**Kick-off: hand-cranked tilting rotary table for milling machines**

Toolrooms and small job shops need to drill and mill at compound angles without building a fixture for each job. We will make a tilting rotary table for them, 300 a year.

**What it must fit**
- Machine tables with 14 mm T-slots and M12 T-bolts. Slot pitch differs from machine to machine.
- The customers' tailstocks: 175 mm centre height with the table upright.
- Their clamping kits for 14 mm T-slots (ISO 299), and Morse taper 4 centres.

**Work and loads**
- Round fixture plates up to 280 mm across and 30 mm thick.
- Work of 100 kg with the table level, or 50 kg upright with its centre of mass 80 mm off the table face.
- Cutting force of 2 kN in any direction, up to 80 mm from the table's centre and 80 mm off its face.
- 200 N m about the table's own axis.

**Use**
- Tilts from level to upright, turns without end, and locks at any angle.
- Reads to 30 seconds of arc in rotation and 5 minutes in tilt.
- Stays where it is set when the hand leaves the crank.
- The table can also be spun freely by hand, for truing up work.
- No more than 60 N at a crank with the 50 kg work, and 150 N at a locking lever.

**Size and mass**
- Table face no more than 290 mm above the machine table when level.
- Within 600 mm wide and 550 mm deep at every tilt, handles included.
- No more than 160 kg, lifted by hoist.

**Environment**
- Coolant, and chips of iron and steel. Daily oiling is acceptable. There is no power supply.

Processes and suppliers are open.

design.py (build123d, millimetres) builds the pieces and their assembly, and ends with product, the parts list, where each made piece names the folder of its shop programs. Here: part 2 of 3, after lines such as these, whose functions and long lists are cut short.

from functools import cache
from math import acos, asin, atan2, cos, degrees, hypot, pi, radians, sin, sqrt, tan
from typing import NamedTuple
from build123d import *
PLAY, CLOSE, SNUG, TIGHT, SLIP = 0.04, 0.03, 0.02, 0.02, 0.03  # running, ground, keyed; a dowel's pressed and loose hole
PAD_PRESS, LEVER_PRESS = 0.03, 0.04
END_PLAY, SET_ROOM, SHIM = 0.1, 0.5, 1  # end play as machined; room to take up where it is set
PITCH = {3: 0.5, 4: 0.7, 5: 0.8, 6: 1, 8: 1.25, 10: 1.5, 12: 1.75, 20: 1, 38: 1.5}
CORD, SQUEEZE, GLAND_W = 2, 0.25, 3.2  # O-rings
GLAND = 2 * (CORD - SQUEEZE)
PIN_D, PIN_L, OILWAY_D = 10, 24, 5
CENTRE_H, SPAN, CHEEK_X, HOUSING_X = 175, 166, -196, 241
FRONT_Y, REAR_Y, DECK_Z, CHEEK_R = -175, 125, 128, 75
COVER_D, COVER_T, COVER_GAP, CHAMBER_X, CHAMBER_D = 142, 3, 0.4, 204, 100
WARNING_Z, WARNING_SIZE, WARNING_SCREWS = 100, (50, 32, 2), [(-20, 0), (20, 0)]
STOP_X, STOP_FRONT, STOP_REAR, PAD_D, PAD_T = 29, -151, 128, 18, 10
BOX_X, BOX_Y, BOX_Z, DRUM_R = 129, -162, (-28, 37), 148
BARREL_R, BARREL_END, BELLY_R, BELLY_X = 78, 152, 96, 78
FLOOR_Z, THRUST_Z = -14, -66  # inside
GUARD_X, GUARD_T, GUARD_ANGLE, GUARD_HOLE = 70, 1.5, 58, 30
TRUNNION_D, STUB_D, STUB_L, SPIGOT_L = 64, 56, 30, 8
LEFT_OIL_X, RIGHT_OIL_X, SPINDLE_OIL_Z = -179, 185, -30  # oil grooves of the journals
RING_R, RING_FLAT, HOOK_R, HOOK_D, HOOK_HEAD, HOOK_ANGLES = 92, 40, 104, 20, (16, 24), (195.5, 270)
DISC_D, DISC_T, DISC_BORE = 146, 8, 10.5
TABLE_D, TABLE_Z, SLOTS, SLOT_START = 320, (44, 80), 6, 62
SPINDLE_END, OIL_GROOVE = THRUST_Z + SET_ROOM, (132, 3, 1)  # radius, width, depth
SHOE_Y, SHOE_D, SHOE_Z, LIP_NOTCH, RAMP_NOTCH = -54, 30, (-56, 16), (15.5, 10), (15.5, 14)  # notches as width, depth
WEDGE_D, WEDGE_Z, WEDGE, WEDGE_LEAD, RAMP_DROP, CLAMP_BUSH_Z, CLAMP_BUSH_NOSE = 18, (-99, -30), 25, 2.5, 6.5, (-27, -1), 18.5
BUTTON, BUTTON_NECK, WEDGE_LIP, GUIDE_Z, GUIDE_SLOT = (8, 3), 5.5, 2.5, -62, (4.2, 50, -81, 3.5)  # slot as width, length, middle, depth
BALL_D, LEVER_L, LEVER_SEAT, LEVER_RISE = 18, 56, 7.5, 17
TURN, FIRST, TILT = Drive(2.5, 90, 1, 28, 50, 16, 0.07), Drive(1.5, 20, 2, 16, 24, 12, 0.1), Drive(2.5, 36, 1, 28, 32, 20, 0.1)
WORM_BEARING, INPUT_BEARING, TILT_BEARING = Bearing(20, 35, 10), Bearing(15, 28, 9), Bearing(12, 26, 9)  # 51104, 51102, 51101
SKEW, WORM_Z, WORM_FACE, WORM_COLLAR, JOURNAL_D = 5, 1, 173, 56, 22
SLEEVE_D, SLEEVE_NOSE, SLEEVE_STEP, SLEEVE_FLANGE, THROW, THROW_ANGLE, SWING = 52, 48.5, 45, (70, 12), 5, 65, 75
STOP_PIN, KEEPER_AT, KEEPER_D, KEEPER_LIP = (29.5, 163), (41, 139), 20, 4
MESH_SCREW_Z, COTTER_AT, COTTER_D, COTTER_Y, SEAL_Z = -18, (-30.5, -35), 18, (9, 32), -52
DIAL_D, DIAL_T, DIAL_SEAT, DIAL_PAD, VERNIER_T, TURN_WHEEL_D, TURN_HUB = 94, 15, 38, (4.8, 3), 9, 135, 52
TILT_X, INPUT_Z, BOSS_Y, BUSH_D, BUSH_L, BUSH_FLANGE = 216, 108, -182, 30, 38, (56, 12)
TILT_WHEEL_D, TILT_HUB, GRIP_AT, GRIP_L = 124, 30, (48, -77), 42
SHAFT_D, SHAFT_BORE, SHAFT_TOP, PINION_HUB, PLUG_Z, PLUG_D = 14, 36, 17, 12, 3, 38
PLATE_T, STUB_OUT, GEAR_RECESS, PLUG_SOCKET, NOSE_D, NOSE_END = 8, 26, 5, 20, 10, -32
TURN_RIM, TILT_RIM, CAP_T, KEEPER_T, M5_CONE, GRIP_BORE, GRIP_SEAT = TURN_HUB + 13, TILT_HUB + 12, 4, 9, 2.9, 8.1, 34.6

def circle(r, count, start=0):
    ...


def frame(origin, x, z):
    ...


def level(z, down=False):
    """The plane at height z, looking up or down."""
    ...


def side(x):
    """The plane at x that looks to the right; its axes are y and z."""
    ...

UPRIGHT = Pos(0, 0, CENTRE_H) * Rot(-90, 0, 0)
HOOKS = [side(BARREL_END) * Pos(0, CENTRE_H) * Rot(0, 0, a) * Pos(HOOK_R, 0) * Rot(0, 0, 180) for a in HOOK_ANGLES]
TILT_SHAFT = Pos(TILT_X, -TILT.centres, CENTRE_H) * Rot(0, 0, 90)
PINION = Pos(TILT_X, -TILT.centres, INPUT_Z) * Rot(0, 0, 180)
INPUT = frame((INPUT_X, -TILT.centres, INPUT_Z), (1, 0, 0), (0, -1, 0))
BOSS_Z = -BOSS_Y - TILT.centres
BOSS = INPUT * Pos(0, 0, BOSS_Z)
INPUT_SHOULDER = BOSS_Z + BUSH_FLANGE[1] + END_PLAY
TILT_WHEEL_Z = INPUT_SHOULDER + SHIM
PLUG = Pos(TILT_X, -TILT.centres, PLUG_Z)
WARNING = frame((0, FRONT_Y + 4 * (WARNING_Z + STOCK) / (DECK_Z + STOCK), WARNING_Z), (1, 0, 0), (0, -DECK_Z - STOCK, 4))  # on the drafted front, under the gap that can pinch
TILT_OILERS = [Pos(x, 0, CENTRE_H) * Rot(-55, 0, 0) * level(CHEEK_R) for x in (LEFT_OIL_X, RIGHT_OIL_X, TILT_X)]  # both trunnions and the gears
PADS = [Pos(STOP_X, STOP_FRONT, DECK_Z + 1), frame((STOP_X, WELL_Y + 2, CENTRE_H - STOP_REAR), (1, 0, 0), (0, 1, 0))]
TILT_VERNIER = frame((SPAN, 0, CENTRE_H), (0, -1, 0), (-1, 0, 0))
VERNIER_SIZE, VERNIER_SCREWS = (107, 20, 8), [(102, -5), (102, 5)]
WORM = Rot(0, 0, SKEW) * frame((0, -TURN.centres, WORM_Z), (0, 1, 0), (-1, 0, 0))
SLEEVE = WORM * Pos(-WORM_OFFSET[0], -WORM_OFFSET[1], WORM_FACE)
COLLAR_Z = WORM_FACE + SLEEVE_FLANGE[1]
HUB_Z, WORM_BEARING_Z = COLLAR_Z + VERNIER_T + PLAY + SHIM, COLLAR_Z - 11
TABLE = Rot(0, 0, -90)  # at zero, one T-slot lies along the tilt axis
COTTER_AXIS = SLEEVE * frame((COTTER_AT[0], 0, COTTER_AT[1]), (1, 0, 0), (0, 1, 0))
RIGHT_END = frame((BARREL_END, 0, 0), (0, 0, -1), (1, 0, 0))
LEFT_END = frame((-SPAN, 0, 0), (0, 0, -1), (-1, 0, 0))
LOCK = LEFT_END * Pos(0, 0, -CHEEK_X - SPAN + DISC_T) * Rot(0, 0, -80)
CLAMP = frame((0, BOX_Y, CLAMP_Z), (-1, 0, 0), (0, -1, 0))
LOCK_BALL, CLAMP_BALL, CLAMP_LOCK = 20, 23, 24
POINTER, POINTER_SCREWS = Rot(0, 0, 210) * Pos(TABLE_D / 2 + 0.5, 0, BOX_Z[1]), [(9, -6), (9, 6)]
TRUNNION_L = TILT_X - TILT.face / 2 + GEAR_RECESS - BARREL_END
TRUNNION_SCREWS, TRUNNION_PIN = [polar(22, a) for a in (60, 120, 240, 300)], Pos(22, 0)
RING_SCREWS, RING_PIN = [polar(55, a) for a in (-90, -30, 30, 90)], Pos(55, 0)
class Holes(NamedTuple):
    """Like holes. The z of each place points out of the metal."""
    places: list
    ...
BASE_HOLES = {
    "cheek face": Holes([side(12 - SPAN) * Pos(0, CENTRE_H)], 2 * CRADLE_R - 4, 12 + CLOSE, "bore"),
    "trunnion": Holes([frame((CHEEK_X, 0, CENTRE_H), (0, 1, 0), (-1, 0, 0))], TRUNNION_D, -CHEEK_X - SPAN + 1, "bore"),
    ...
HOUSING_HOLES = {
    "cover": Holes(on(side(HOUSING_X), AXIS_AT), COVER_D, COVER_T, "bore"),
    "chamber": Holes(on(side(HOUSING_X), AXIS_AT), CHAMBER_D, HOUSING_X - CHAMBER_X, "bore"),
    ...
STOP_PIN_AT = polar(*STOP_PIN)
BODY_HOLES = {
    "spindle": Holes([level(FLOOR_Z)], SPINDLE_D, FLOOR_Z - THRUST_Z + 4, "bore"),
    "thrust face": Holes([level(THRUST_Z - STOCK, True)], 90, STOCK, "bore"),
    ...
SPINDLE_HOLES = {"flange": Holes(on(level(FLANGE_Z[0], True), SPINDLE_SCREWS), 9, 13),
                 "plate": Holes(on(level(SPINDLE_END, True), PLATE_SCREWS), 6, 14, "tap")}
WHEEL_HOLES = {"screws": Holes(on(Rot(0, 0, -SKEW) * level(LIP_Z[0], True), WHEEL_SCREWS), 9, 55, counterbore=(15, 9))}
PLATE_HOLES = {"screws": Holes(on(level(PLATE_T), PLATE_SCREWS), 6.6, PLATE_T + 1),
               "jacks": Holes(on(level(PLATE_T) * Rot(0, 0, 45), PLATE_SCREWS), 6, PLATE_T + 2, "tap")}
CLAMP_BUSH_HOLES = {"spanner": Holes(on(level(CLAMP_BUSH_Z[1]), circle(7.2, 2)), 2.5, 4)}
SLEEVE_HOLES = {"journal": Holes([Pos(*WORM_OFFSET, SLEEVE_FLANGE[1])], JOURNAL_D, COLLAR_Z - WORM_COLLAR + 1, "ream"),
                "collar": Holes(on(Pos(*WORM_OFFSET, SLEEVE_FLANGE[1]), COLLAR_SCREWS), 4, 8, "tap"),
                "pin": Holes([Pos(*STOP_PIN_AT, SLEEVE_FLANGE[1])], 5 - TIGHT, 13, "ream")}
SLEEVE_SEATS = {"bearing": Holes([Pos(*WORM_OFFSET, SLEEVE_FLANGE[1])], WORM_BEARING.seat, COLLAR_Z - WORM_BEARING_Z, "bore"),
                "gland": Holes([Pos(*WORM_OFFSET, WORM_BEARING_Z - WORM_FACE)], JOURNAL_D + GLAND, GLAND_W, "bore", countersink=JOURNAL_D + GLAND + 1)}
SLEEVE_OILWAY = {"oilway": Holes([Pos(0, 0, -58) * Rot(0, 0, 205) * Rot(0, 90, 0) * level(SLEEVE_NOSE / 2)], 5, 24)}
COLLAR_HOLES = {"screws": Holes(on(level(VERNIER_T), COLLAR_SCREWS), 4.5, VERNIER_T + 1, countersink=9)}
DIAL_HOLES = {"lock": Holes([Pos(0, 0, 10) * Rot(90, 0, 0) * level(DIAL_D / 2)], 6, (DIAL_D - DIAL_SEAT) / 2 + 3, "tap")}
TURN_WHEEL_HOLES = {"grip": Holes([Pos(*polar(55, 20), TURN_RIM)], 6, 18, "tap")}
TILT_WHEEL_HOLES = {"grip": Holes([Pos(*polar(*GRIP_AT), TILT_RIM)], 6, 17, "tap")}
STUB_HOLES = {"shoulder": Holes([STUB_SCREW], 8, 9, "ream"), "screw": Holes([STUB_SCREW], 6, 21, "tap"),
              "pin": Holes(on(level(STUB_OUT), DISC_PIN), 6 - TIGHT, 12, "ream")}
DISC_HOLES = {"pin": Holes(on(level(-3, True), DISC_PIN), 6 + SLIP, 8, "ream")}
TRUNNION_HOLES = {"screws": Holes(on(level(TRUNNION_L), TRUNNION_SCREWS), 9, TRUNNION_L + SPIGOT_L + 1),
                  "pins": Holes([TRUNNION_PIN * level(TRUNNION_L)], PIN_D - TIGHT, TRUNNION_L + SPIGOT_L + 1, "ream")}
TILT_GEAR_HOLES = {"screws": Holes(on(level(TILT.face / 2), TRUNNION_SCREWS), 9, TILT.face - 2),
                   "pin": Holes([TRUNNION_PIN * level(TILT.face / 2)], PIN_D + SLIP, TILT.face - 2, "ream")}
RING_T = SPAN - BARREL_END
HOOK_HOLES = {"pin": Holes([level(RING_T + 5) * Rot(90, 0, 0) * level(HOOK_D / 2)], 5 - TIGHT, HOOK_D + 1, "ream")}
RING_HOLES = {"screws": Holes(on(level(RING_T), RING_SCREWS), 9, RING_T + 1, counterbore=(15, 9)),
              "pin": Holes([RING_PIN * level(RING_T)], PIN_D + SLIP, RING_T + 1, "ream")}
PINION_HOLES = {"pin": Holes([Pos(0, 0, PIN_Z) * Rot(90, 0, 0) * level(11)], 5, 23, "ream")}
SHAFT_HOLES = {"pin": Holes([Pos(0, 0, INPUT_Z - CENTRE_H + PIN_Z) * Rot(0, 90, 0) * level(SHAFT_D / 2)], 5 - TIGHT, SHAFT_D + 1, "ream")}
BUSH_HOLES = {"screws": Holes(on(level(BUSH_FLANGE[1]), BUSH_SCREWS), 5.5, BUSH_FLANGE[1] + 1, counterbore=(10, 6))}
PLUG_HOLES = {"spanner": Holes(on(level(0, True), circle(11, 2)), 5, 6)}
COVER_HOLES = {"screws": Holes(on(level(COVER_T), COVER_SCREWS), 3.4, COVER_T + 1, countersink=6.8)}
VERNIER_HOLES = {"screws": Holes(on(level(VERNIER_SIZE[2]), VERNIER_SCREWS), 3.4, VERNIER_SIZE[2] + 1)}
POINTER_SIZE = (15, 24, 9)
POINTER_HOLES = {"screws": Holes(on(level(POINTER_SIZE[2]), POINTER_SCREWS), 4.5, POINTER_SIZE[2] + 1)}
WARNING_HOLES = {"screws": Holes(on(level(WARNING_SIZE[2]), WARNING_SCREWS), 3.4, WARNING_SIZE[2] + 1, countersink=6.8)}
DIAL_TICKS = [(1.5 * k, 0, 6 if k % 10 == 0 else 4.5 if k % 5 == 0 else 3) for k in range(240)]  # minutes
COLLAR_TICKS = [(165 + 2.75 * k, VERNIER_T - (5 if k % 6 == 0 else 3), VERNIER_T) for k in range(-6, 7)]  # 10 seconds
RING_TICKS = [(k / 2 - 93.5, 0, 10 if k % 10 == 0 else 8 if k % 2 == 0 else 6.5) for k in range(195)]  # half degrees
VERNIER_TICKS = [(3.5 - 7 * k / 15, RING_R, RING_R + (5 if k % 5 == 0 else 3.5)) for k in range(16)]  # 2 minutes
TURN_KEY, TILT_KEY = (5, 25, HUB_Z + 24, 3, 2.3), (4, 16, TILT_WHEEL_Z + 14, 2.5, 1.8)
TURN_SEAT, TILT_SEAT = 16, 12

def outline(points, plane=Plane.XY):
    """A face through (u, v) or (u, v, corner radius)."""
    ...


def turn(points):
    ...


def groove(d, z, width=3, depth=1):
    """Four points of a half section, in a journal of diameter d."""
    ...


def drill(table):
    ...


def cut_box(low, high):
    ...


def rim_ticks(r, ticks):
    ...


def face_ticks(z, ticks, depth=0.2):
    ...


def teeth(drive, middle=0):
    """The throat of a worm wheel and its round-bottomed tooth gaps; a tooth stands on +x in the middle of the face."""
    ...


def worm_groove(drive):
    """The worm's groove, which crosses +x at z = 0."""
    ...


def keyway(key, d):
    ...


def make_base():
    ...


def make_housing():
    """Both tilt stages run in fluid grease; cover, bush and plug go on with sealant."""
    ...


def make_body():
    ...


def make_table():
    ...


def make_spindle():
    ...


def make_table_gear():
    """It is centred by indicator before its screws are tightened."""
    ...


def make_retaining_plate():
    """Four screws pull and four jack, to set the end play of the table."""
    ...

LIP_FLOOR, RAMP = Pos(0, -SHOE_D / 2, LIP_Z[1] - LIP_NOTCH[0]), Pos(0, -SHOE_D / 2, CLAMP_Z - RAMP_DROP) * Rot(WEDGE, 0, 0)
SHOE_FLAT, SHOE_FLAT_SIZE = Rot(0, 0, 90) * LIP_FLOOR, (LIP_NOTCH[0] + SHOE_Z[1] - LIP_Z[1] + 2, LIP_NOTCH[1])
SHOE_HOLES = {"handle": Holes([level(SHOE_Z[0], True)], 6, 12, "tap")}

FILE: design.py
def make_clamp_shoe():
    """Held on an M6 bolt, it goes in from behind with its flat past the lip of the table's wheel, and a quarter turn
    hooks one notch over that lip. The wedge draws the other notch down."""
    d = SHOE_D - PLAY
    with BuildPart() as shoe:
        turn([(0, SHOE_Z[0]), (d, SHOE_Z[0], 1), (d, SHOE_Z[1], 1), (0, SHOE_Z[1])])
        for place, (width, depth) in ((LIP_FLOOR, LIP_NOTCH), (SHOE_FLAT, SHOE_FLAT_SIZE), (RAMP, RAMP_NOTCH)):
            with Locations(place * Pos(0, depth)):
                Box(SHOE_D, SHOE_D, width, align=(Align.CENTER, Align.MAX, Align.MIN), mode=Mode.SUBTRACT)
        drill(SHOE_HOLES)
    return shoe.part


WEDGE_RAMP = Pos(-RAMP_DROP, 0, BOX_Y - SHOE_Y + SHOE_D / 2) * Rot(0, -90 - WEDGE, 0)
WEDGE_THROAT, WEDGE_HEAD = BUTTON_NECK + 0.5, (BUTTON[0] + 0.5, BUTTON[1] + END_PLAY)
BUTTON_Z = WEDGE_Z[1] - WEDGE_LIP - WEDGE_HEAD[1]


def make_clamp_wedge():
    """The screw's button lies in its T-slot, and both drives it and draws it back; a pin in its keyway keeps the ramp down."""
    d = WEDGE_D - PLAY
    with BuildPart() as wedge:
        turn([(0, WEDGE_Z[0]), (d, WEDGE_Z[0], WEDGE_LEAD), (d, WEDGE_Z[1], 1), (0, WEDGE_Z[1])])
        split(bisect_by=Plane(WEDGE_RAMP), keep=Keep.BOTTOM)
        for width, height in ((WEDGE_THROAT, WEDGE_D), WEDGE_HEAD):
            cut_box((-WEDGE_D, -width / 2, BUTTON_Z), (WEDGE_D, width / 2, BUTTON_Z + height))
        keyway(GUIDE_SLOT, WEDGE_D)
    return wedge.part


CLAMP_BUSH_THREAD = (4 - CLAMP_LOCK, CLAMP_BUSH_Z[1])


def make_clamp_bush():
    """The nut of the clamp screw. Turning it sets where the lever locks."""
    low, high = CLAMP_BUSH_Z
    with BuildPart() as bush:
        turn([(10, low), (CLAMP_BUSH_NOSE, low, 0.5), (CLAMP_BUSH_NOSE, CLAMP_BUSH_THREAD[0]), (20, CLAMP_BUSH_THREAD[0]), (20, high, 0.7), (10, high)])
        drill(CLAMP_BUSH_HOLES)
    return bush.part


def lever_place(ball):
    return Pos(0, 0, ball) * Rot(0, 90 - LEVER_RISE, 0)


def lever_holes(ball):
    return {"lever": Holes([lever_place(ball) * level(BALL_D / 2)], LEVER_SEAT, 13, "ream")}


def ball_head(ball):
    with Locations((0, 0, ball)):
        Sphere(BALL_D / 2, rotation=(0, 0, 180))
    split(bisect_by=Plane.XY.offset(ball + 8), keep=Keep.BOTTOM)
    drill(lever_holes(ball))


CLAMP_THREAD, LOCK_THREAD, LEVER_THREAD = (CLAMP_BUSH_Z[0], -2), (-28, -4), (LEVER_L + 2, LEVER_L + 11)


def make_clamp_screw():
    tip = BUTTON_Z + END_PLAY / 2
    with BuildPart() as screw:
        turn([(0, tip), (BUTTON[0], tip), (BUTTON[0], tip + BUTTON[1]), (BUTTON_NECK, tip + BUTTON[1]), (BUTTON_NECK, CLAMP_THREAD[0]),
              (10, CLAMP_THREAD[0], 1), (10, CLAMP_THREAD[1]), (7.8, CLAMP_THREAD[1]), (7.8, 2), (10, 2), (10, CLAMP_BALL), (0, CLAMP_BALL)])
        ball_head(CLAMP_BALL)
    return screw.part


def make_lock_screw():
    with BuildPart() as screw:
        turn([(0, LOCK_THREAD[0]), (10, LOCK_THREAD[0], 1), (10, LOCK_THREAD[1]), (7.8, LOCK_THREAD[1]), (7.8, 0), (16, 0), (16, 4, 1), (10, 4), (10, LOCK_BALL), (0, LOCK_BALL)])
        ball_head(LOCK_BALL)
    return screw.part


def make_lever():
    d = LEVER_SEAT + LEVER_PRESS
    with BuildPart() as lever:
        turn([(0, -3), (d, -3, 0.5), (d, BALL_D / 2), (8, BALL_D / 2 + 1), (8, LEVER_L), (4.6, LEVER_L), (4.6, LEVER_THREAD[0]), (6, LEVER_THREAD[0]), (6, LEVER_THREAD[1], 0.7), (0, LEVER_THREAD[1])])
    return lever.part


NUT_THREAD, END_THREAD = (WORM_BEARING_Z + WORM_BEARING.height - 1.5, HUB_Z - SHIM), (HUB_Z + TURN_HUB + 2, HUB_Z + TURN_HUB + 16)
TABLE_WORM = [(0, -TURN.worm_l / 2), (TURN.worm_tip, -TURN.worm_l / 2, 2), (TURN.worm_tip, TURN.worm_l / 2), (21.5, TURN.worm_l / 2), (21.5, WORM_COLLAR - 12), (30, WORM_COLLAR - 12), (30, WORM_COLLAR),
              (JOURNAL_D - PLAY, WORM_COLLAR), (JOURNAL_D - PLAY, WORM_BEARING_Z - SET_ROOM, 0.5), (WORM_BEARING.bore, WORM_BEARING_Z - SET_ROOM), (WORM_BEARING.bore, NUT_THREAD[1], 0.7),
              (TURN_SEAT - SNUG, NUT_THREAD[1]), (TURN_SEAT - SNUG, END_THREAD[0] - 3), (9.5, END_THREAD[0] - 3), (9.5, END_THREAD[0]), (12, END_THREAD[0]), (12, END_THREAD[1], 1.2), (0, END_THREAD[1])]


def make_table_worm():
    """The shaft nut sets its end play on the thrust bearing, and locks by its own screw; the handwheel seats on a shoulder beyond it."""
    with BuildPart() as worm:
        turn(TABLE_WORM)
        worm_groove(TURN)
        keyway(TURN_KEY, TURN_SEAT)
    return worm.part


NOTCH, NOTCH_W = (KEEPER_AT[1] - SWING + 0.3, KEEPER_AT[1] + 8), KEEPER_D + 0.5
SLEEVE_OUTLINE = [(0, WORM_COLLAR - WORM_FACE), (SLEEVE_NOSE - PLAY, WORM_COLLAR - WORM_FACE, 1), *groove(SLEEVE_NOSE - PLAY, SEAL_Z, GLAND_W, (GLAND - PLAY) / 2),
                  (SLEEVE_NOSE - PLAY, -SLEEVE_STEP), (SLEEVE_D - PLAY, -SLEEVE_STEP, 0.5), (SLEEVE_D - PLAY, 0), (SLEEVE_FLANGE[0], 0), (*SLEEVE_FLANGE, 0.5), (0, SLEEVE_FLANGE[1])]


def make_sleeve():
    """The worm runs off centre in it; the notch in its flange ends the swing out of mesh.
    Its O-ring sits on the smaller nose, and so passes the cross holes of the bore without touching."""
    with BuildPart() as sleeve:
        turn(SLEEVE_OUTLINE)
        with BuildSketch(Plane.XY.offset(KEEPER_LIP)):
            with BuildLine(mode=Mode.PRIVATE):
                path = CenterArc((0, 0), KEEPER_AT[0], NOTCH[0], NOTCH[1] - NOTCH[0])
            SlotArc(path, NOTCH_W)
        extrude(amount=SLEEVE_FLANGE[1], mode=Mode.SUBTRACT)
        drill(SLEEVE_HOLES | SLEEVE_SEATS | SLEEVE_OILWAY)
    return sleeve.part


def make_keeper():
    with BuildPart() as keeper:
        turn([(5.5, 0), (11, 0), (11, KEEPER_LIP + END_PLAY), (KEEPER_D, KEEPER_LIP + END_PLAY), (KEEPER_D, KEEPER_T, 0.5), (5.5 + 2 * M5_CONE, KEEPER_T), (5.5, KEEPER_T - M5_CONE)])
    return keeper.part


COTTER_L = COTTER_Y[1] - COTTER_Y[0]


def make_cotter():
    """Its screw, worked from the table's side, draws the hollow flank up against the sleeve."""
    with BuildPart() as cotter:
        turn([(6, 0), (COTTER_D - PLAY, 0), (COTTER_D - PLAY, COTTER_L, 0.5), (6, COTTER_L)])
        with Locations(Pos(-COTTER_AT[0], 0, -COTTER_Y[0]) * Rot(90, 0, 0)):
            Cylinder((SLEEVE_D - PLAY) / 2, 30, mode=Mode.SUBTRACT)
    return cotter.part


def make_vernier_collar():
    with BuildPart() as collar:
        turn([(40, 0, 0.5), (DIAL_D, 0, 1), (DIAL_D, VERNIER_T), (40, VERNIER_T, 0.5)])
        drill(COLLAR_HOLES)
        rim_ticks(DIAL_D / 2, COLLAR_TICKS)
    return collar.part


DIAL_OUTLINE = [(DIAL_SEAT, 0, 0.5), (DIAL_D, 0), (DIAL_D, DIAL_T, 1), (DIAL_SEAT, DIAL_T, 0.5)]


def make_dial():
    with BuildPart() as dial:
        turn(DIAL_OUTLINE)
        drill(DIAL_HOLES)
        rim_ticks(DIAL_D / 2, DIAL_TICKS)
    return dial.part


def make_dial_pad():
    """It keeps the dial's ball off the handwheel's hub."""
    with BuildPart() as pad:
        turn([(0, 0), (DIAL_PAD[0], 0), (*DIAL_PAD, 0.3), (0, DIAL_PAD[1])])
    return pad.part


def hub_keyway(key, d):
    cut_box((0, -key[0] / 2, -1), (d / 2 + key[4], key[0] / 2, 70))


def make_table_handwheel():
    with BuildPart() as wheel:
        turn([(TURN_SEAT, 0, 0.5), (DIAL_SEAT - PLAY, 0, 0.5), (DIAL_SEAT - PLAY, DIAL_T), (60, DIAL_T, 0.5), (60, 40, 0, 8), (84, TURN_RIM - 15, 0, 6), (TURN_WHEEL_D, TURN_RIM - 15, 0, 4),
              (TURN_WHEEL_D, TURN_RIM, 0, 4), (86, TURN_RIM, 0, 3), (54, TURN_HUB, 0, 3), (TURN_SEAT, TURN_HUB)])
        hub_keyway(TURN_KEY, TURN_SEAT)
        drill(TURN_WHEEL_HOLES)
    return wheel.part


def make_tilt_handwheel():
    with BuildPart() as wheel:
        turn([(TILT_SEAT, 0, 0.5), (44, 0, 1), (44, 18, 0, 8), (80, TILT_RIM - 14, 0, 6), (TILT_WHEEL_D, TILT_RIM - 14, 0, 4), (TILT_WHEEL_D, TILT_RIM, 0, 4),
              (74, TILT_RIM, 0, 2), (48, TILT_HUB, 0, 2), (TILT_SEAT, TILT_HUB)])
        hub_keyway(TILT_KEY, TILT_SEAT)
        drill(TILT_WHEEL_HOLES)
    return wheel.part


def make_hub_cap():
    with BuildPart() as cap:
        turn([(5.5, 0), (44, 0), (44, CAP_T, 1), (5.5 + 2 * M5_CONE, CAP_T), (5.5, CAP_T - M5_CONE)])
    return cap.part


def make_grip():
    with BuildPart() as grip:
        turn([(GRIP_BORE, 0), (16, 0, 1), (16, GRIP_L, 0, 1), (13.4, GRIP_L), (13.4, GRIP_SEAT), (GRIP_BORE, GRIP_SEAT)])
    return grip.part


STUB_THREAD, STUB_CORE = 5, 0.5


def make_left_trunnion():
    """A slip fit in the body, pinned by a shoulder screw; the thread of the lock screw also draws it out."""
    d = TRUNNION_D - PLAY
    with BuildPart() as trunnion:
        turn([(0, -STUB_L), (STUB_D - SNUG, -STUB_L, 1), (STUB_D - SNUG, SET_ROOM), (d, SET_ROOM), *groove(d, -LEFT_OIL_X - SPAN), (d, STUB_OUT, 1),
              (10, STUB_OUT), (10, STUB_THREAD), (8.5, STUB_THREAD), (8.5, STUB_CORE), (0, STUB_CORE)])
        drill(STUB_HOLES)
    return trunnion.part


def make_lock_disc():
    """The lock screw draws it against the cheek; two pins tie it to the trunnion."""
    with BuildPart() as disc:
        turn([(DISC_BORE, -3), (TRUNNION_D - 0.2, -3, 0.5), (TRUNNION_D - 0.2, 0), (DISC_D, 0), (DISC_D, DISC_T, 2), (DISC_BORE, DISC_T)])
        drill(DISC_HOLES)
    return disc.part


def make_right_trunnion():
    """Spigots centre it in the body and the wheel on it; one short pin at each end drives."""
    d = TRUNNION_D - PLAY
    with BuildPart() as trunnion:
        turn([(0, -SPIGOT_L), (d, -SPIGOT_L, 1), *groove(d, RIGHT_OIL_X - BARREL_END), (d, TRUNNION_L, 1.5), (0, TRUNNION_L)])
        drill(TRUNNION_HOLES)
    return trunnion.part


RING_OUTLINE = [(TRUNNION_D, 0, 0.5), (2 * RING_R, 0), (2 * RING_R, RING_T, 0.5), (TRUNNION_D, RING_T, 0.5)]


def make_scale_ring():
    """A pin fixes its zero. It is ground to the thickness that leaves the head a close end play."""
    with BuildPart() as ring:
        turn(RING_OUTLINE)
        split(bisect_by=Plane.YZ.offset(-RING_FLAT))
        drill(RING_HOLES)
        rim_ticks(RING_R, RING_TICKS)
    return ring.part


def make_tilt_vernier():
    reach, width, height = VERNIER_SIZE
    with BuildPart() as vernier:
        with BuildSketch():
            add(outline([(RING_R - 5, -width / 2), (reach, -width / 2, 3), (reach, width / 2, 3), (RING_R - 5, width / 2)]))
            Circle(RING_R + 0.4, mode=Mode.SUBTRACT)
        extrude(amount=height)
        drill(VERNIER_HOLES)
        face_ticks(height, VERNIER_TICKS)
    return vernier.part


def make_pointer():
    length, width, height = POINTER_SIZE
    with BuildPart() as pointer:
        extrude(outline([(0, -width / 2, 1), (length, -width / 2, 3), (length, width / 2, 3), (0, width / 2, 1)]), height)
        drill(POINTER_HOLES)
        face_ticks(height, [(0, -1, 5)])
    return pointer.part


HOOK_THREAD = (HOUSING_X - BARREL_END + 1, HOUSING_X - BARREL_END + 16)
HOOK_LIP = [(-HOOK_HEAD[1] / 2, -HOOK_HEAD[1] / 2, 11), (HOOK_R - BARREL_R - 3, -HOOK_HEAD[1] / 2, 1), (HOOK_R - BARREL_R - 3, HOOK_HEAD[1] / 2, 1), (-HOOK_HEAD[1] / 2, HOOK_HEAD[1] / 2, 11)]
HOOK_SHANK = [(0, 0), (HOOK_D - PLAY, 0), (HOOK_D - PLAY, HOOK_THREAD[0] - 4, 0.5), (9.5, HOOK_THREAD[0] - 4), (9.5, HOOK_THREAD[0]), (12, HOOK_THREAD[0]), (12, HOOK_THREAD[1], 1.2), (0, HOOK_THREAD[1])]


def make_hook_bolt():
    """Its lip draws the scale ring against the housing."""
    with BuildPart() as hook:
        extrude(outline(HOOK_LIP), HOOK_HEAD[0], dir=(0, 0, -1))
        turn(HOOK_SHANK)
        drill(HOOK_HOLES)
    return hook.part


TILT_GEAR = [(0, GEAR_RECESS - TILT.face / 2), (TRUNNION_D, GEAR_RECESS - TILT.face / 2), (TRUNNION_D, -TILT.face / 2), (TILT.wheel_outside, -TILT.face / 2), (TILT.wheel_outside, TILT.face / 2), (0, TILT.face / 2)]


def make_tilt_gear():
    with BuildPart() as gear:
        turn(TILT_GEAR)
        teeth(TILT)
        drill(TILT_GEAR_HOLES)
    return gear.part


PINION_TOP = INPUT_Z - CENTRE_H + FIRST.face / 2
SHAFT_ENDS, SHAFT_STEP, SHAFT_JOURNAL = (PINION_TOP - 52, SHAFT_TOP + 18), PINION_TOP - FIRST.face - PINION_HUB + SET_ROOM, TILT_BEARING.bore - CLOSE
TILT_WORM = [(0, SHAFT_ENDS[0]), (SHAFT_JOURNAL, SHAFT_ENDS[0], 1), (SHAFT_JOURNAL, SHAFT_STEP), (SHAFT_D - SNUG, SHAFT_STEP), (SHAFT_D - SNUG, PINION_TOP), (21.5, PINION_TOP),
             (21.5, -TILT.worm_l / 2), (TILT.worm_tip, -TILT.worm_l / 2), (TILT.worm_tip, TILT.worm_l / 2), (21.5, TILT.worm_l / 2), (21.5, SHAFT_TOP),
             (SHAFT_JOURNAL, SHAFT_TOP), (SHAFT_JOURNAL, SHAFT_ENDS[1], 1), (0, SHAFT_ENDS[1])]


def make_tilt_worm():
    with BuildPart() as worm:
        turn(TILT_WORM)
        worm_groove(TILT)
        drill(SHAFT_HOLES)
    return worm.part


PINION_END = -FIRST.face / 2 - PINION_HUB
FIRST_GEAR = [(SHAFT_D, PINION_END, 0.5), (22, PINION_END, 0.5), (22, -FIRST.face / 2), (FIRST.wheel_outside, -FIRST.face / 2), (FIRST.wheel_outside, FIRST.face / 2), (SHAFT_D, FIRST.face / 2, 0.5)]


def make_first_gear():
    with BuildPart() as gear:
        turn(FIRST_GEAR)
        teeth(FIRST)
        drill(PINION_HOLES)
    return gear.part


INPUT_NECK, INPUT_COLLAR, INPUT_END = 28, BOSS_Z - BUSH_L - INPUT_BEARING.height, TILT_WHEEL_Z + TILT_HUB - 0.5
INPUT_TAP, INPUT_CORE = INPUT_END - 15, INPUT_END - 17.5
INPUT_WORM = [(0, NOSE_END), (NOSE_D - PLAY, NOSE_END, 0.5), (NOSE_D - PLAY, -FIRST.worm_l / 2), (FIRST.worm_tip, -FIRST.worm_l / 2), (FIRST.worm_tip, FIRST.worm_l / 2), (12, FIRST.worm_l / 2), (12, INPUT_NECK), (21.5, INPUT_NECK), (21.5, INPUT_COLLAR),
              (INPUT_BEARING.bore - CLOSE, INPUT_COLLAR), (INPUT_BEARING.bore - CLOSE, INPUT_SHOULDER, 0.5), (TILT_SEAT - SNUG, INPUT_SHOULDER), (TILT_SEAT - SNUG, INPUT_END, 0.5),
              (5, INPUT_END), (5, INPUT_TAP), (4.2, INPUT_TAP), (4.2, INPUT_CORE), (0, INPUT_CORE)]


def make_input_worm():
    with BuildPart() as worm:
        turn(INPUT_WORM)
        worm_groove(FIRST)
        keyway(TILT_KEY, TILT_SEAT)
    return worm.part


BUSH_FLOOR = BUSH_FLANGE[1] - INPUT_BEARING.height


def make_input_bush():
    """It lies between two thrust bearings. The O-ring under the outer one seals the shaft and keeps the crank from creeping."""
    bore = INPUT_BEARING.bore
    with BuildPart() as bush:
        turn([(bore, -BUSH_L), (BUSH_D - SNUG, -BUSH_L, 0.5), (BUSH_D - SNUG, 0), (BUSH_FLANGE[0], 0), (*BUSH_FLANGE, 1), (INPUT_BEARING.seat, BUSH_FLANGE[1]),
              (INPUT_BEARING.seat, BUSH_FLOOR), (bore + GLAND, BUSH_FLOOR, 0.5), (bore + GLAND, BUSH_FLOOR - GLAND_W), (bore, BUSH_FLOOR - GLAND_W)])
        drill(BUSH_HOLES)
    return bush.part


PLUG_THREAD, PLUG_FLOOR = (7, 22), INPUT_Z + PINION_END - PLAY - TILT_BEARING.height - SHIM - PLUG_Z


def make_bearing_plug():
    """It is tightened on its flange; the shim under its bearing is chosen to set the end play of the tilt worm."""
    d, top, socket = SHAFT_BORE - CLOSE, PLUG_FLOOR + 6, PLUG_FLOOR - PLUG_SOCKET
    with BuildPart() as plug:
        turn([(0, 0), (PLUG_D + 4, 0, 0.5), (PLUG_D + 4, 4), (PLUG_D - 2.5, 4), (PLUG_D - 2.5, PLUG_THREAD[0]), (PLUG_D, PLUG_THREAD[0]), (PLUG_D, PLUG_THREAD[1] - 1), (d, PLUG_THREAD[1]), (d, top, 1),
              (TILT_BEARING.seat, top), (TILT_BEARING.seat, PLUG_FLOOR), (TILT_BEARING.bore, PLUG_FLOOR, 0.5), (TILT_BEARING.bore, socket), (0, socket)])
        drill(PLUG_HOLES)
    return plug.part


def make_housing_cover():
    with BuildPart() as cover:
        Cylinder(COVER_D / 2 - COVER_GAP, COVER_T, align=(Align.CENTER, Align.CENTER, Align.MIN))
        drill(COVER_HOLES)
    return cover.part


GUARD_HOLES = {"spindle": Holes([level(-BELLY_R - GUARD_T, True)], GUARD_HOLE, 4),
               "screws": Holes([place * Pos(0, 0, GUARD_T) for place in BODY_HOLES["guard"].places], 6, 2 * GUARD_T)}


def make_curved_cover():
    with BuildPart() as cover:
        strip = outline([(-GUARD_X, -BELLY_R), (GUARD_X, -BELLY_R), (GUARD_X, -BELLY_R - GUARD_T), (-GUARD_X, -BELLY_R - GUARD_T)], Plane.XZ)
        revolve(Rot(-GUARD_ANGLE, 0, 0) * strip, Axis.X, 2 * GUARD_ANGLE)
        drill(GUARD_HOLES)
    return cover.part


def make_rest_pad():
    with BuildPart() as pad:
        turn([(0, -PAD_T), (PAD_D + PAD_PRESS, -PAD_T, 1), (PAD_D + PAD_PRESS, 0, 0.8), (0, 0)])
    return pad.part


def make_warning_plate():
    """Printed with the sign for crushing of hands, ISO 7010 W024."""
    length, width, height = WARNING_SIZE
    with BuildPart() as plate:
        extrude(outline([(-length / 2, -width / 2, 3), (length / 2, -width / 2, 3), (length / 2, width / 2, 3), (-length / 2, width / 2, 3)]), height)
        drill(WARNING_HOLES)
    return plate.part


# Standard parts
def hexagon(flats, low, high, mode=Mode.ADD):
    extrude(outline(circle(flats / 2 / cos(pi / 6), 6), Plane.XY.offset(low)), high - low, dir=(0, 0, 1), mode=mode)


def cap_screw(d, length):
    head, key = {3: (5.5, 2.5), 4: (7, 3), 5: (8.5, 4), 6: (10, 5), 8: (13, 6), 10: (16, 8)}[d]
    with BuildPart() as screw:
        turn([(0, -length), (d, -length, d / 12), (d, 0), (head, 0), (head, d, d / 10), (0, d)])
        hexagon(key, 0.45 * d, d, Mode.SUBTRACT)
    return screw.part


def countersunk_screw(d, length):
    with BuildPart() as screw:
        turn([(0, -length), (d, -length, d / 10), (d, -0.62 * d), (2.24 * d, 0), (0, 0)])
        hexagon({3: 2, 4: 2.5, 5: 3}[d], -0.44 * d, 0, Mode.SUBTRACT)
    return screw.part


def button_screw():
    with BuildPart() as screw:
        turn([(0, -8), (5, -8, 0.6), (5, 0), (9.5, 0), (9.5, 0.4), (8, 2, 0, 3), (4, 2.75), (0, 2.75)])
        hexagon(3, 1.1, 3, Mode.SUBTRACT)
    return screw.part


def shoulder_screw():
    with BuildPart() as screw:
        turn([(0, -11), (6, -11, 0.6), (6, 0), (8, 0), (8, 35), (13, 35), (13, 40.5, 0.6), (0, 40.5)])
        hexagon(4, 37, 41, Mode.SUBTRACT)
    return screw.part


def set_screw(d, length):
    with BuildPart() as screw:
        turn([(0, -length), (d, -length, d / 10), (d, 0), (0, 0)])
        hexagon(d / 2, -0.39 * length, 0, Mode.SUBTRACT)
    return screw.part


def hex_bolt():
    with BuildPart() as bolt:
        turn([(0, 0), (18.6, 0, 1), (18.6, 6.4, 1.2), (0, 6.4)])
        hexagon(16, 0, 7, Mode.INTERSECT)
        turn([(0, -25), (10, -25, 0.6), (10, 0), (0, 0)])
    return bolt.part


def nut(d, flats, height):
    with BuildPart() as part:
        turn([(d, 0), (1.16 * flats, 0, 1.2), (1.16 * flats, height, 1.2), (d, height)])
        hexagon(flats, 0, height, Mode.INTERSECT)
    return part.part


def dome_nut():
    with BuildPart() as part:
        add(nut(12, 18, 9.6))
        turn([(12, 9.6), (17.1, 9.6), (17.1, 24, 0, 8.5), (0, 24), (0, 14.4), (12, 14.4)])
    return part.part


def shaft_nut():
    with BuildPart() as part:
        turn([(20, 0), (32, 0), (32, 9, 1), (20, 9)])
        with PolarLocations(16, 4):
            Box(4, 4, 20, mode=Mode.SUBTRACT)
    return part.part


def washer(bore, d, t):
    with BuildPart() as part:
        turn([(bore, 0), (d, 0), (d, t), (bore, t)])
    return part.part


def o_ring(bore):
    return Torus((bore + CORD) / 2, CORD / 2)


def housing_race(bearing):
    """The fixed part of a thrust bearing, with its balls."""
    return washer(bearing.bore + 1, bearing.d, bearing.height - bearing.washer)


def shaft_race(bearing):
    return level(bearing.height - bearing.washer) * washer(bearing.bore, bearing.d, bearing.washer)


def dowel(d, length):
    with BuildPart() as pin:
        turn([(0, 0), (d, 0, d / 10), (d, length, d / 10), (0, length)])
    return pin.part


def parallel_key(key):
    with BuildPart() as part:
        with BuildSketch(Plane((0, 0, 0), x_dir=(0, 0, 1), z_dir=(1, 0, 0))):
            SlotOverall(key[1], key[0])
        extrude(amount=key[0])
    return part.part


def knob():
    with BuildPart() as part:
        turn([(6, 0), (11, 0), (16, 24, 0, 4), (0, 24), (0, 13), (6, 13)])
    return part.part


def oiler():
    with BuildPart() as part:
        turn([(0, -6), (6, -6, 0.5), (6, 0, 0.3), (3, 0), (0, -0.8)])
    return part.part


def copies(name, count):
    return [f"{name}-{k + 1}" for k in range(count)]


def way(place, sign=1):
    return [sign * v for v in Plane(place).z_dir]


def put(names, place, travel, sign=1, **more):
    """Fits pieces along the z of a place."""
    return {"put": [names] if isinstance(names, str) else names, "from": way(place, sign), "travel": travel, **more}


def joint(name, kind, parent, moves, place, sign=1, **more):
    return {"name": name, "type": kind, "on": parent, "moves": moves, "at": list(place.position), "axis": way(place, sign), **more}


def made(folder, material, finish):
    return {"folder": folder, "material": material, "finish": finish}


def bought(name, finish="blackened steel", **more):
    return {"bought": name, "finish": finish, **more}


def threads(*rows):
    """Rows of (male, d, z from, z to) on the piece's axis."""
    return [{"male": male, "d": d, "pitch": PITCH[d], "from": [0, 0, low], "to": [0, 0, high]} for male, d, low, high in rows]


def tapped(*rows):
    return [{"male": False, "d": row.d, "pitch": PITCH[row.d], "from": list(place.position), "to": list((place * level(-row.depth)).position)} for row in rows for place in row.places]


PAINT, BLACK, IRON, C45, FREE, ALLOY, BRONZE, ALUMINIUM = "#6b6f73 paint", "blackened steel", "cast iron", "steel C45", "free-cutting steel 11SMnPb30", "alloy steel 42CrMo4", "bronze CuAl10", "aluminium 6061-T6"
PIECES = {
    "Base": made("base", IRON, PAINT),
    "Gear housing": made("gear_housing", IRON, PAINT),
    "Tilting body": made("tilting_body", IRON, PAINT) | {"threads": tapped(BODY_HOLES["stops"], BODY_HOLES["clamp bush"])},
    "Table": made("table", IRON, "steel"),
    "Spindle": made("spindle", ALLOY, "steel"),
    "Table gear": made("table_gear", IRON, "steel"),
    "Retaining plate": made("retaining_plate", "bronze CuSn12", "bronze"),
    "Clamp shoe": made("clamp_shoe", ALLOY, "steel"),
    "Clamp wedge": made("clamp_wedge", ALLOY, "steel"),
    "Clamp bush": made("clamp_bush", C45, BLACK) | {"threads": threads((True, 20, *CLAMP_BUSH_THREAD), (False, 10, *CLAMP_BUSH_Z))},
    "Clamp screw": made("clamp_screw", ALLOY, "chrome") | {"threads": threads((True, 10, *CLAMP_THREAD))},
    "Lock screw": made("lock_screw", C45, "chrome") | {"threads": threads((True, 10, *LOCK_THREAD))},
    "Lever": made("lever", ALLOY, "chrome"),
    "Table worm": made("table_worm", ALLOY, "steel"),
    "Eccentric sleeve": made("eccentric_sleeve", "ductile iron", "steel"),
    "Sleeve keeper": made("sleeve_keeper", FREE, BLACK),
    "Cotter": made("cotter", FREE, BLACK),
    "Vernier collar": made("vernier_collar", FREE, "satin chrome"),
    "Dial": made("dial", FREE, "satin chrome"),
    "Pointer": made("pointer", C45, BLACK),
    "Table handwheel": made("table_handwheel", ALUMINIUM, "aluminium"),
    "Tilt handwheel": made("tilt_handwheel", ALUMINIUM, "aluminium"),
    "Hub cap": made("hub_cap", ALUMINIUM, "aluminium"),
    "Grip": made("grip", FREE, BLACK),
    "Left trunnion": made("left_trunnion", C45, "steel") | {"threads": threads((False, 10, STUB_THREAD, STUB_OUT))},
    "Lock disc": made("lock_disc", C45, "steel"),
    "Right trunnion": made("right_trunnion", C45, "steel"),
    "Scale ring": made("scale_ring", C45, "steel"),
    "Tilt vernier": made("tilt_vernier", C45, BLACK),
    "Hook bolt": made("hook_bolt", ALLOY, BLACK),
    "Tilt gear": made("tilt_gear", BRONZE, "bronze"),
    "Tilt worm": made("tilt_worm", ALLOY, "steel"),
    "First gear": made("first_gear", BRONZE, "bronze"),
    "Input worm": made("input_worm", ALLOY, "steel"),
    "Input bush": made("input_bush", IRON, BLACK),
    "Bearing plug": made("bearing_plug", IRON, "steel") | {"threads": threads((True, PLUG_D, *PLUG_THREAD))},
    "Housing cover": made("housing_cover", "mild steel S235", PAINT),
    "Curved cover": made("curved_cover", "steel DC01", BLACK),
    "Rest pad": made("rest_pad", C45, "steel"),
    "Warning plate": made("warning_plate", ALUMINIUM, "#f2b600 paint"),
    "Dial pad": made("dial_pad", "brass C360", "brass"),
}

if __name__ == "__main__":
    table_at, worm_at, sleeve_at, left, right = (UPRIGHT * p for p in (TABLE, WORM, SLEEVE, LEFT_END, RIGHT_END))
    lock_at, clamp_at = UPRIGHT * LOCK, UPRIGHT * CLAMP
    in_body = {name: [UPRIGHT * seat for seat in holes.seats] for name, holes in BODY_HOLES.items()}
    in_housing = {name: holes.seats for name, holes in HOUSING_HOLES.items()}
    plate_at, gear_at = table_at * level(THRUST_Z - PLAY, True), right * level(TILT_X - BARREL_END)
    disc_at, hub_at, tilt_hub_at = left * level(-CHEEK_X - SPAN), worm_at * level(HUB_Z), INPUT * level(TILT_WHEEL_Z)
    dial_at, grip_at = hub_at * level(0.2 - SHIM), tilt_hub_at * TILT_WHEEL_HOLES["grip"].places[0]
    dial_lock = dial_at * DIAL_HOLES["lock"].places[0] * level((DIAL_SEAT - PLAY - DIAL_D) / 2)
    cotter_at = UPRIGHT * COTTER_AXIS * level(COTTER_Y[0])
    mesh_stop = sleeve_at * frame((STOP_PIN_AT[0], STOP_PIN_AT[1] + 2.5, MESH_SCREW_Z), (1, 0, 0), (0, 1, 0))
    levers = [clamp_at * lever_place(CLAMP_BALL), lock_at * lever_place(LOCK_BALL)]
    nuts = [seat * level(5) for seat in in_housing["hooks"]]
    reach = CENTRE_H - DECK_Z - 1 + BOX_Z[0] + 2  # from a stop bolt's seat to its pad
    wheel_at, slot_at = table_at * Rot(0, 0, SKEW), UPRIGHT * Pos(TABLE_D / 3, 0, TABLE_Z[1]) * Rot(0, 90, 0)
    cover_at = side(HOUSING_X - COVER_T) * Pos(0, CENTRE_H)
    shoe_at, worm_bearing_at = UPRIGHT * Pos(0, SHOE_Y), worm_at * level(WORM_BEARING_Z)
    tilt_bearings = [TILT_SHAFT * level(SHAFT_TOP + TILT_BEARING.height, True), PLUG * level(PLUG_FLOOR + SHIM)]
    input_bearings = [BOSS * level(-BUSH_L, True), BOSS * level(BUSH_FLOOR)]
    drive_pins = [right * TRUNNION_PIN * level(-SPIGOT_L), right * TRUNNION_PIN * level(TRUNNION_L), right * RING_PIN]
    oilers = in_body["oilers"] + TILT_OILERS
    assembly = Compound(children=[
        Location() * make_base(),  # Base-1
        *[place * make_rest_pad() for place in PADS],  # Rest pad
        *[seat * cap_screw(10, 16) for seat in BASE_HOLES["eye"].seats + HOUSING_HOLES["eye"].seats],  # Eye hole screw
        WARNING * make_warning_plate(),  # Warning plate-1
        *[WARNING * seat * countersunk_screw(3, 8) for seat in WARNING_HOLES["screws"].seats],  # Warning screw
        Location() * make_housing(),  # Gear housing-1
        *[seat * cap_screw(10, 80) for seat in in_housing["screws"]],  # Housing screw
        *[seat * level(-87) * dowel(8, 80) for seat in in_housing["dowels"]],  # Housing dowel
        cover_at * make_housing_cover(),  # Housing cover-1
        *[cover_at * seat * countersunk_screw(3, 8) for seat in COVER_HOLES["screws"].seats],  # Cover screw
        TILT_VERNIER * make_tilt_vernier(),  # Tilt vernier-1
        *[TILT_VERNIER * seat * cap_screw(3, 16) for seat in VERNIER_HOLES["screws"].seats],  # Vernier screw
        *[place * make_hook_bolt() for place in HOOKS],  # Hook bolt
        *[place * HOOK_HOLES["pin"].places[0] * level(-15) * dowel(5, 20) for place in HOOKS],  # Hook pin
        *[seat * washer(13, 35, 5) for seat in in_housing["hooks"]],  # Hook washer
        *[place * dome_nut() for place in nuts],  # Lock nut
        TILT_SHAFT * make_tilt_worm(),  # Tilt worm-1
        PINION * make_first_gear(),  # First gear-1

        PINION * PINION_HOLES["pin"].places[0] * level(-21) * dowel(5, 20),  # Gear pin-1
        *[place * housing_race(TILT_BEARING) for place in tilt_bearings],  # Tilt bearing
        *[place * shaft_race(TILT_BEARING) for place in tilt_bearings],  # Tilt bearing race
        PLUG * level(PLUG_FLOOR) * washer(18, 25, SHIM),  # Plug shim-1
        PLUG * make_bearing_plug(),  # Bearing plug-1
        INPUT * make_input_worm(),  # Input worm-1
        BOSS * make_input_bush(),  # Input bush-1
        *[place * housing_race(INPUT_BEARING) for place in input_bearings],  # Input bearing
        *[place * shaft_race(INPUT_BEARING) for place in input_bearings],  # Input bearing race
        BOSS * level(BUSH_FLOOR - GLAND_W + CORD / 2) * o_ring(INPUT_BEARING.bore),  # Input seal-1
        *[BOSS * seat * cap_screw(5, 16) for seat in BUSH_HOLES["screws"].seats],  # Bush screw
        INPUT * level(INPUT_SHOULDER) * washer(TILT_SEAT, 18, SHIM),  # Input shim-1
        INPUT * Pos(TILT_SEAT / 2 - TILT_KEY[3], 0, TILT_KEY[2]) * parallel_key(TILT_KEY),  # Tilt key-1
        tilt_hub_at * make_tilt_handwheel(),  # Tilt handwheel-1
        tilt_hub_at * level(TILT_HUB) * make_hub_cap(),  # Hub cap-1
        tilt_hub_at * level(TILT_HUB + CAP_T - 0.05) * countersunk_screw(5, 16),  # Hub screw-1
        grip_at * level(0.2) * make_grip(),  # Grip-1
        grip_at * shoulder_screw(),  # Grip screw-1
        UPRIGHT * make_body(),  # Tilting body-1
        left * make_left_trunnion(),  # Left trunnion-1
        in_body["stub screw"][0] * level(-35) * shoulder_screw(),  # Trunnion screw-1
        *[left * place * level(-12) * dowel(6, 20) for place in STUB_HOLES["pin"].places],  # Disc pin
        disc_at * make_lock_disc(),  # Lock disc-1
        lock_at * make_lock_screw(),  # Lock screw-1
        clamp_at * make_clamp_screw(),  # Clamp screw-1
        *[place * make_lever() for place in levers],  # Lever
        *[place * level(LEVER_L) * knob() for place in levers],  # Knob
        clamp_at * make_clamp_bush(),  # Clamp bush-1
        clamp_at * level(-CLAMP_LOCK) * Rot(-90, 0, 0) * level(CLAMP_BUSH_NOSE / 2 + 5) * set_screw(4, 5),  # Clamp bush screw-1
        clamp_at * Rot(0, 0, -90) * make_clamp_wedge(),  # Clamp wedge-1
        in_body["guide pin"][0] * level(-8) * dowel(4, 8),  # Guide pin-1
        shoe_at * make_clamp_shoe(),  # Clamp shoe-1
        right * make_right_trunnion(),  # Right trunnion-1
        right * make_scale_ring(),  # Scale ring-1
        *[right * seat * cap_screw(8, 20) for seat in RING_HOLES["screws"].seats],  # Ring screw
        gear_at * make_tilt_gear(),  # Tilt gear-1
        *[gear_at * seat * cap_screw(8, 100) for seat in TILT_GEAR_HOLES["screws"].seats],  # Tilt gear screw
        *[place * level(-PIN_L / 2) * dowel(PIN_D, PIN_L) for place in drive_pins],  # Drive pin
        UPRIGHT * make_curved_cover(),  # Curved cover-1
        *[UPRIGHT * seat * button_screw() for seat in GUARD_HOLES["screws"].seats],  # Curved cover screw
        *[seat * level(reach - 6.4) * hex_bolt() for seat in in_body["stops"]],  # Stop bolt
        *[seat * nut(10, 16, 5) for seat in in_body["stops"]],  # Stop nut
        *[seat * level(-1) * oiler() for seat in oilers],  # Oiler
        in_body["drain"][0] * washer(6.2, 10, 1),  # Drain washer-1
        in_body["drain"][0] * level(1) * cap_screw(6, 10),  # Drain screw-1
        UPRIGHT * POINTER * make_pointer(),  # Pointer-1
        *[UPRIGHT * POINTER * seat * cap_screw(4, 16) for seat in POINTER_HOLES["screws"].seats],  # Pointer screw
        table_at * make_table(),  # Table-1
        table_at * make_spindle(),  # Spindle-1
        *[table_at * seat * cap_screw(8, 30) for seat in SPINDLE_HOLES["flange"].seats],  # Spindle screw
        wheel_at * make_table_gear(),  # Table gear-1
        *[wheel_at * seat * cap_screw(8, 60) for seat in WHEEL_HOLES["screws"].seats],  # Table gear screw
        plate_at * make_retaining_plate(),  # Retaining plate-1
        *[plate_at * seat * cap_screw(6, 20) for seat in PLATE_HOLES["screws"].seats],  # Plate screw
        *[plate_at * seat * level(THRUST_Z - PLAY - SPINDLE_END) * set_screw(6, PLATE_T) for seat in PLATE_HOLES["jacks"].seats],  # Jack screw
        sleeve_at * make_sleeve(),  # Eccentric sleeve-1
        sleeve_at * level(SEAL_Z) * o_ring(SLEEVE_NOSE - GLAND),  # Sleeve seal-1
        sleeve_at * Pos(*STOP_PIN_AT, -21) * dowel(5, 30),  # Stop pin-1
        in_body["keeper"][0] * make_keeper(),  # Sleeve keeper-1
        in_body["keeper"][0] * level(KEEPER_T - 0.05) * countersunk_screw(5, 16),  # Keeper screw-1
        cotter_at * make_cotter(),  # Cotter-1
        in_body["cotter screw"][0] * cap_screw(6, 55),  # Cotter screw-1
        mesh_stop * level(10) * set_screw(6, 10),  # Mesh screw-1
        mesh_stop * level(11.3) * Sphere(2),  # Steel ball-1
        mesh_stop * level(19.3) * set_screw(6, 6),  # Mesh lock screw-1
        worm_at * level(COLLAR_Z) * make_vernier_collar(),  # Vernier collar-1
        *[worm_at * level(COLLAR_Z) * seat * countersunk_screw(4, 16) for seat in COLLAR_HOLES["screws"].seats],  # Collar screw
        worm_at * make_table_worm(),  # Table worm-1
        worm_bearing_at * level(CORD / 2 - GLAND_W) * o_ring(JOURNAL_D),  # Worm seal-1
        worm_bearing_at * housing_race(WORM_BEARING),  # Worm bearing-1
        worm_bearing_at * shaft_race(WORM_BEARING),  # Worm bearing race-1
        worm_bearing_at * level(WORM_BEARING.height + CLOSE) * shaft_nut(),  # Worm nut-1
        hub_at * level(-SHIM) * washer(TURN_SEAT, 22, SHIM),  # Hub shim-1
        worm_at * Pos(TURN_SEAT / 2 - TURN_KEY[3], 0, TURN_KEY[2]) * parallel_key(TURN_KEY),  # Table key-1
        dial_at * make_dial(),  # Dial-1
        dial_lock * make_dial_pad(),  # Dial pad-1
        dial_lock * level(DIAL_PAD[1] + 2) * Sphere(2),  # Steel ball-2
        dial_lock * level(DIAL_PAD[1] + 24) * set_screw(6, 20),  # Dial screw-1
        hub_at * make_table_handwheel(),  # Table handwheel-1
        hub_at * level(TURN_HUB) * washer(13, 24, 2.5),  # Handwheel washer-1
        hub_at * level(TURN_HUB + 2.5) * nut(12, 18, 10.8),  # Handwheel nut-1
    ])

    unlocked, tilt_turns = {"tilt lock": 60, "nut 1": 60, "nut 2": 60}, 90 / TILT.ratio / FIRST.ratio
    hook_lift, cotter_lift, wedge_lift = PITCH[12] * 60 / 360, PITCH[6] / 2, CLAMP_BUSH_Z[0] - WEDGE_Z[1]
    clamp_turns = 360 * (wedge_lift + END_PLAY / 2) / PITCH[10]
    shoe_lift = wedge_lift * tan(radians(WEDGE))
    product = {
        "name": "Tilting rotary table, 320 mm, MT4",
        "yearly": 300,
        "pieces": {
            **PIECES,
            **{name: bought(size) for name, size in {
                "Housing screw": "ISO4762 M10x80", "Tilt gear screw": "ISO4762 M8x100", "Table gear screw": "ISO4762 M8x60", "Drain screw": "ISO4762 M6x10",
                "Cotter screw": "ISO4762 M6x55", "Spindle screw": "ISO4762 M8x30", "Ring screw": "ISO4762 M8x20", "Plate screw": "ISO4762 M6x20",
                "Bush screw": "ISO4762 M5x16", "Pointer screw": "ISO4762 M4x16", "Vernier screw": "ISO4762 M3x16", "Curved cover screw": "ISO7380 M5x8",
                "Hub screw": "ISO10642 M5x16", "Keeper screw": "ISO10642 M5x16", "Collar screw": "ISO10642 M4x16", "Cover screw": "ISO10642 M3x8",
                "Eye hole screw": "ISO4762 M10x16", "Warning screw": "ISO10642 M3x8",
                "Jack screw": "ISO4026 M6x8", "Clamp bush screw": "ISO4026 M4x5",
                "Mesh screw": "ISO4026 M6x10", "Mesh lock screw": "ISO4026 M6x6", "Dial screw": "ISO4026 M6x20", "Stop bolt": "ISO4017 M10x25",
                "Stop nut": "ISO4035 M10", "Handwheel nut": "ISO4032 M12", "Lock nut": "DIN1587 M12", "Handwheel washer": "ISO7089 M12"}.items()},
            **{name: bought(size, "steel") for name, size in {
                "Drive pin": "ISO2338 10x24", "Guide pin": "ISO2338 4x8", "Housing dowel": "ISO2338 8x80", "Disc pin": "ISO2338 6x20",
                "Hook pin": "ISO2338 5x20", "Gear pin": "ISO2338 5x20", "Steel ball": "BALL 4"}.items()},
            "Sleeve seal": bought("ORING 45x2", "black rubber"),
            "Worm seal": bought("ORING 22x2", "black rubber"),
            "Input seal": bought("ORING 15x2", "black rubber"),
            **{name + part: bought(f"thrust ball bearing {number}", "steel", material="steel")
               for name, number in (("Worm bearing", 51104), ("Input bearing", 51102), ("Tilt bearing", 51101)) for part in ("", " race")},
            "Drain washer": bought("sealing ring DIN 7603 A 6 x 10 x 1", "copper", material="copper"),
            "Hub shim": bought("shim ring DIN 988 16 x 22 x 1", "steel", material="steel"),
            "Stop pin": bought("hardened dowel pin ISO 8734 5 x 30", "steel", material="steel"),
            "Plug shim": bought("shim ring DIN 988 18 x 25 x 1", "steel", material="steel"),
            "Input shim": bought("shim ring DIN 988 12 x 18 x 1", "steel", material="steel"),
            "Hook washer": bought("clamping washer DIN 6340 13 x 35 x 5", material="steel"),
            "Table key": bought("parallel key DIN 6885 A 5 x 5 x 25", "steel", material="steel"),
            "Tilt key": bought("parallel key DIN 6885 A 4 x 4 x 16", "steel", material="steel"),
            "Worm nut": bought("shaft nut with locking screw KMK 4, M20 x 1", "steel", material="steel", threads=threads((False, 20, 0, 9))),
            **{name: bought("shoulder screw ISO 7379 8 x 35, M6", material="steel", threads=threads((True, 6, -11, 0))) for name in ("Grip screw", "Trunnion screw")},
            "Knob": bought("taper knob 16 x 24, M6", "black plastic", material="bakelite", threads=threads((False, 6, 0, 13))),
            "Oiler": bought("press-in ball oiler 6 x 6", "brass", material="brass"),
        },
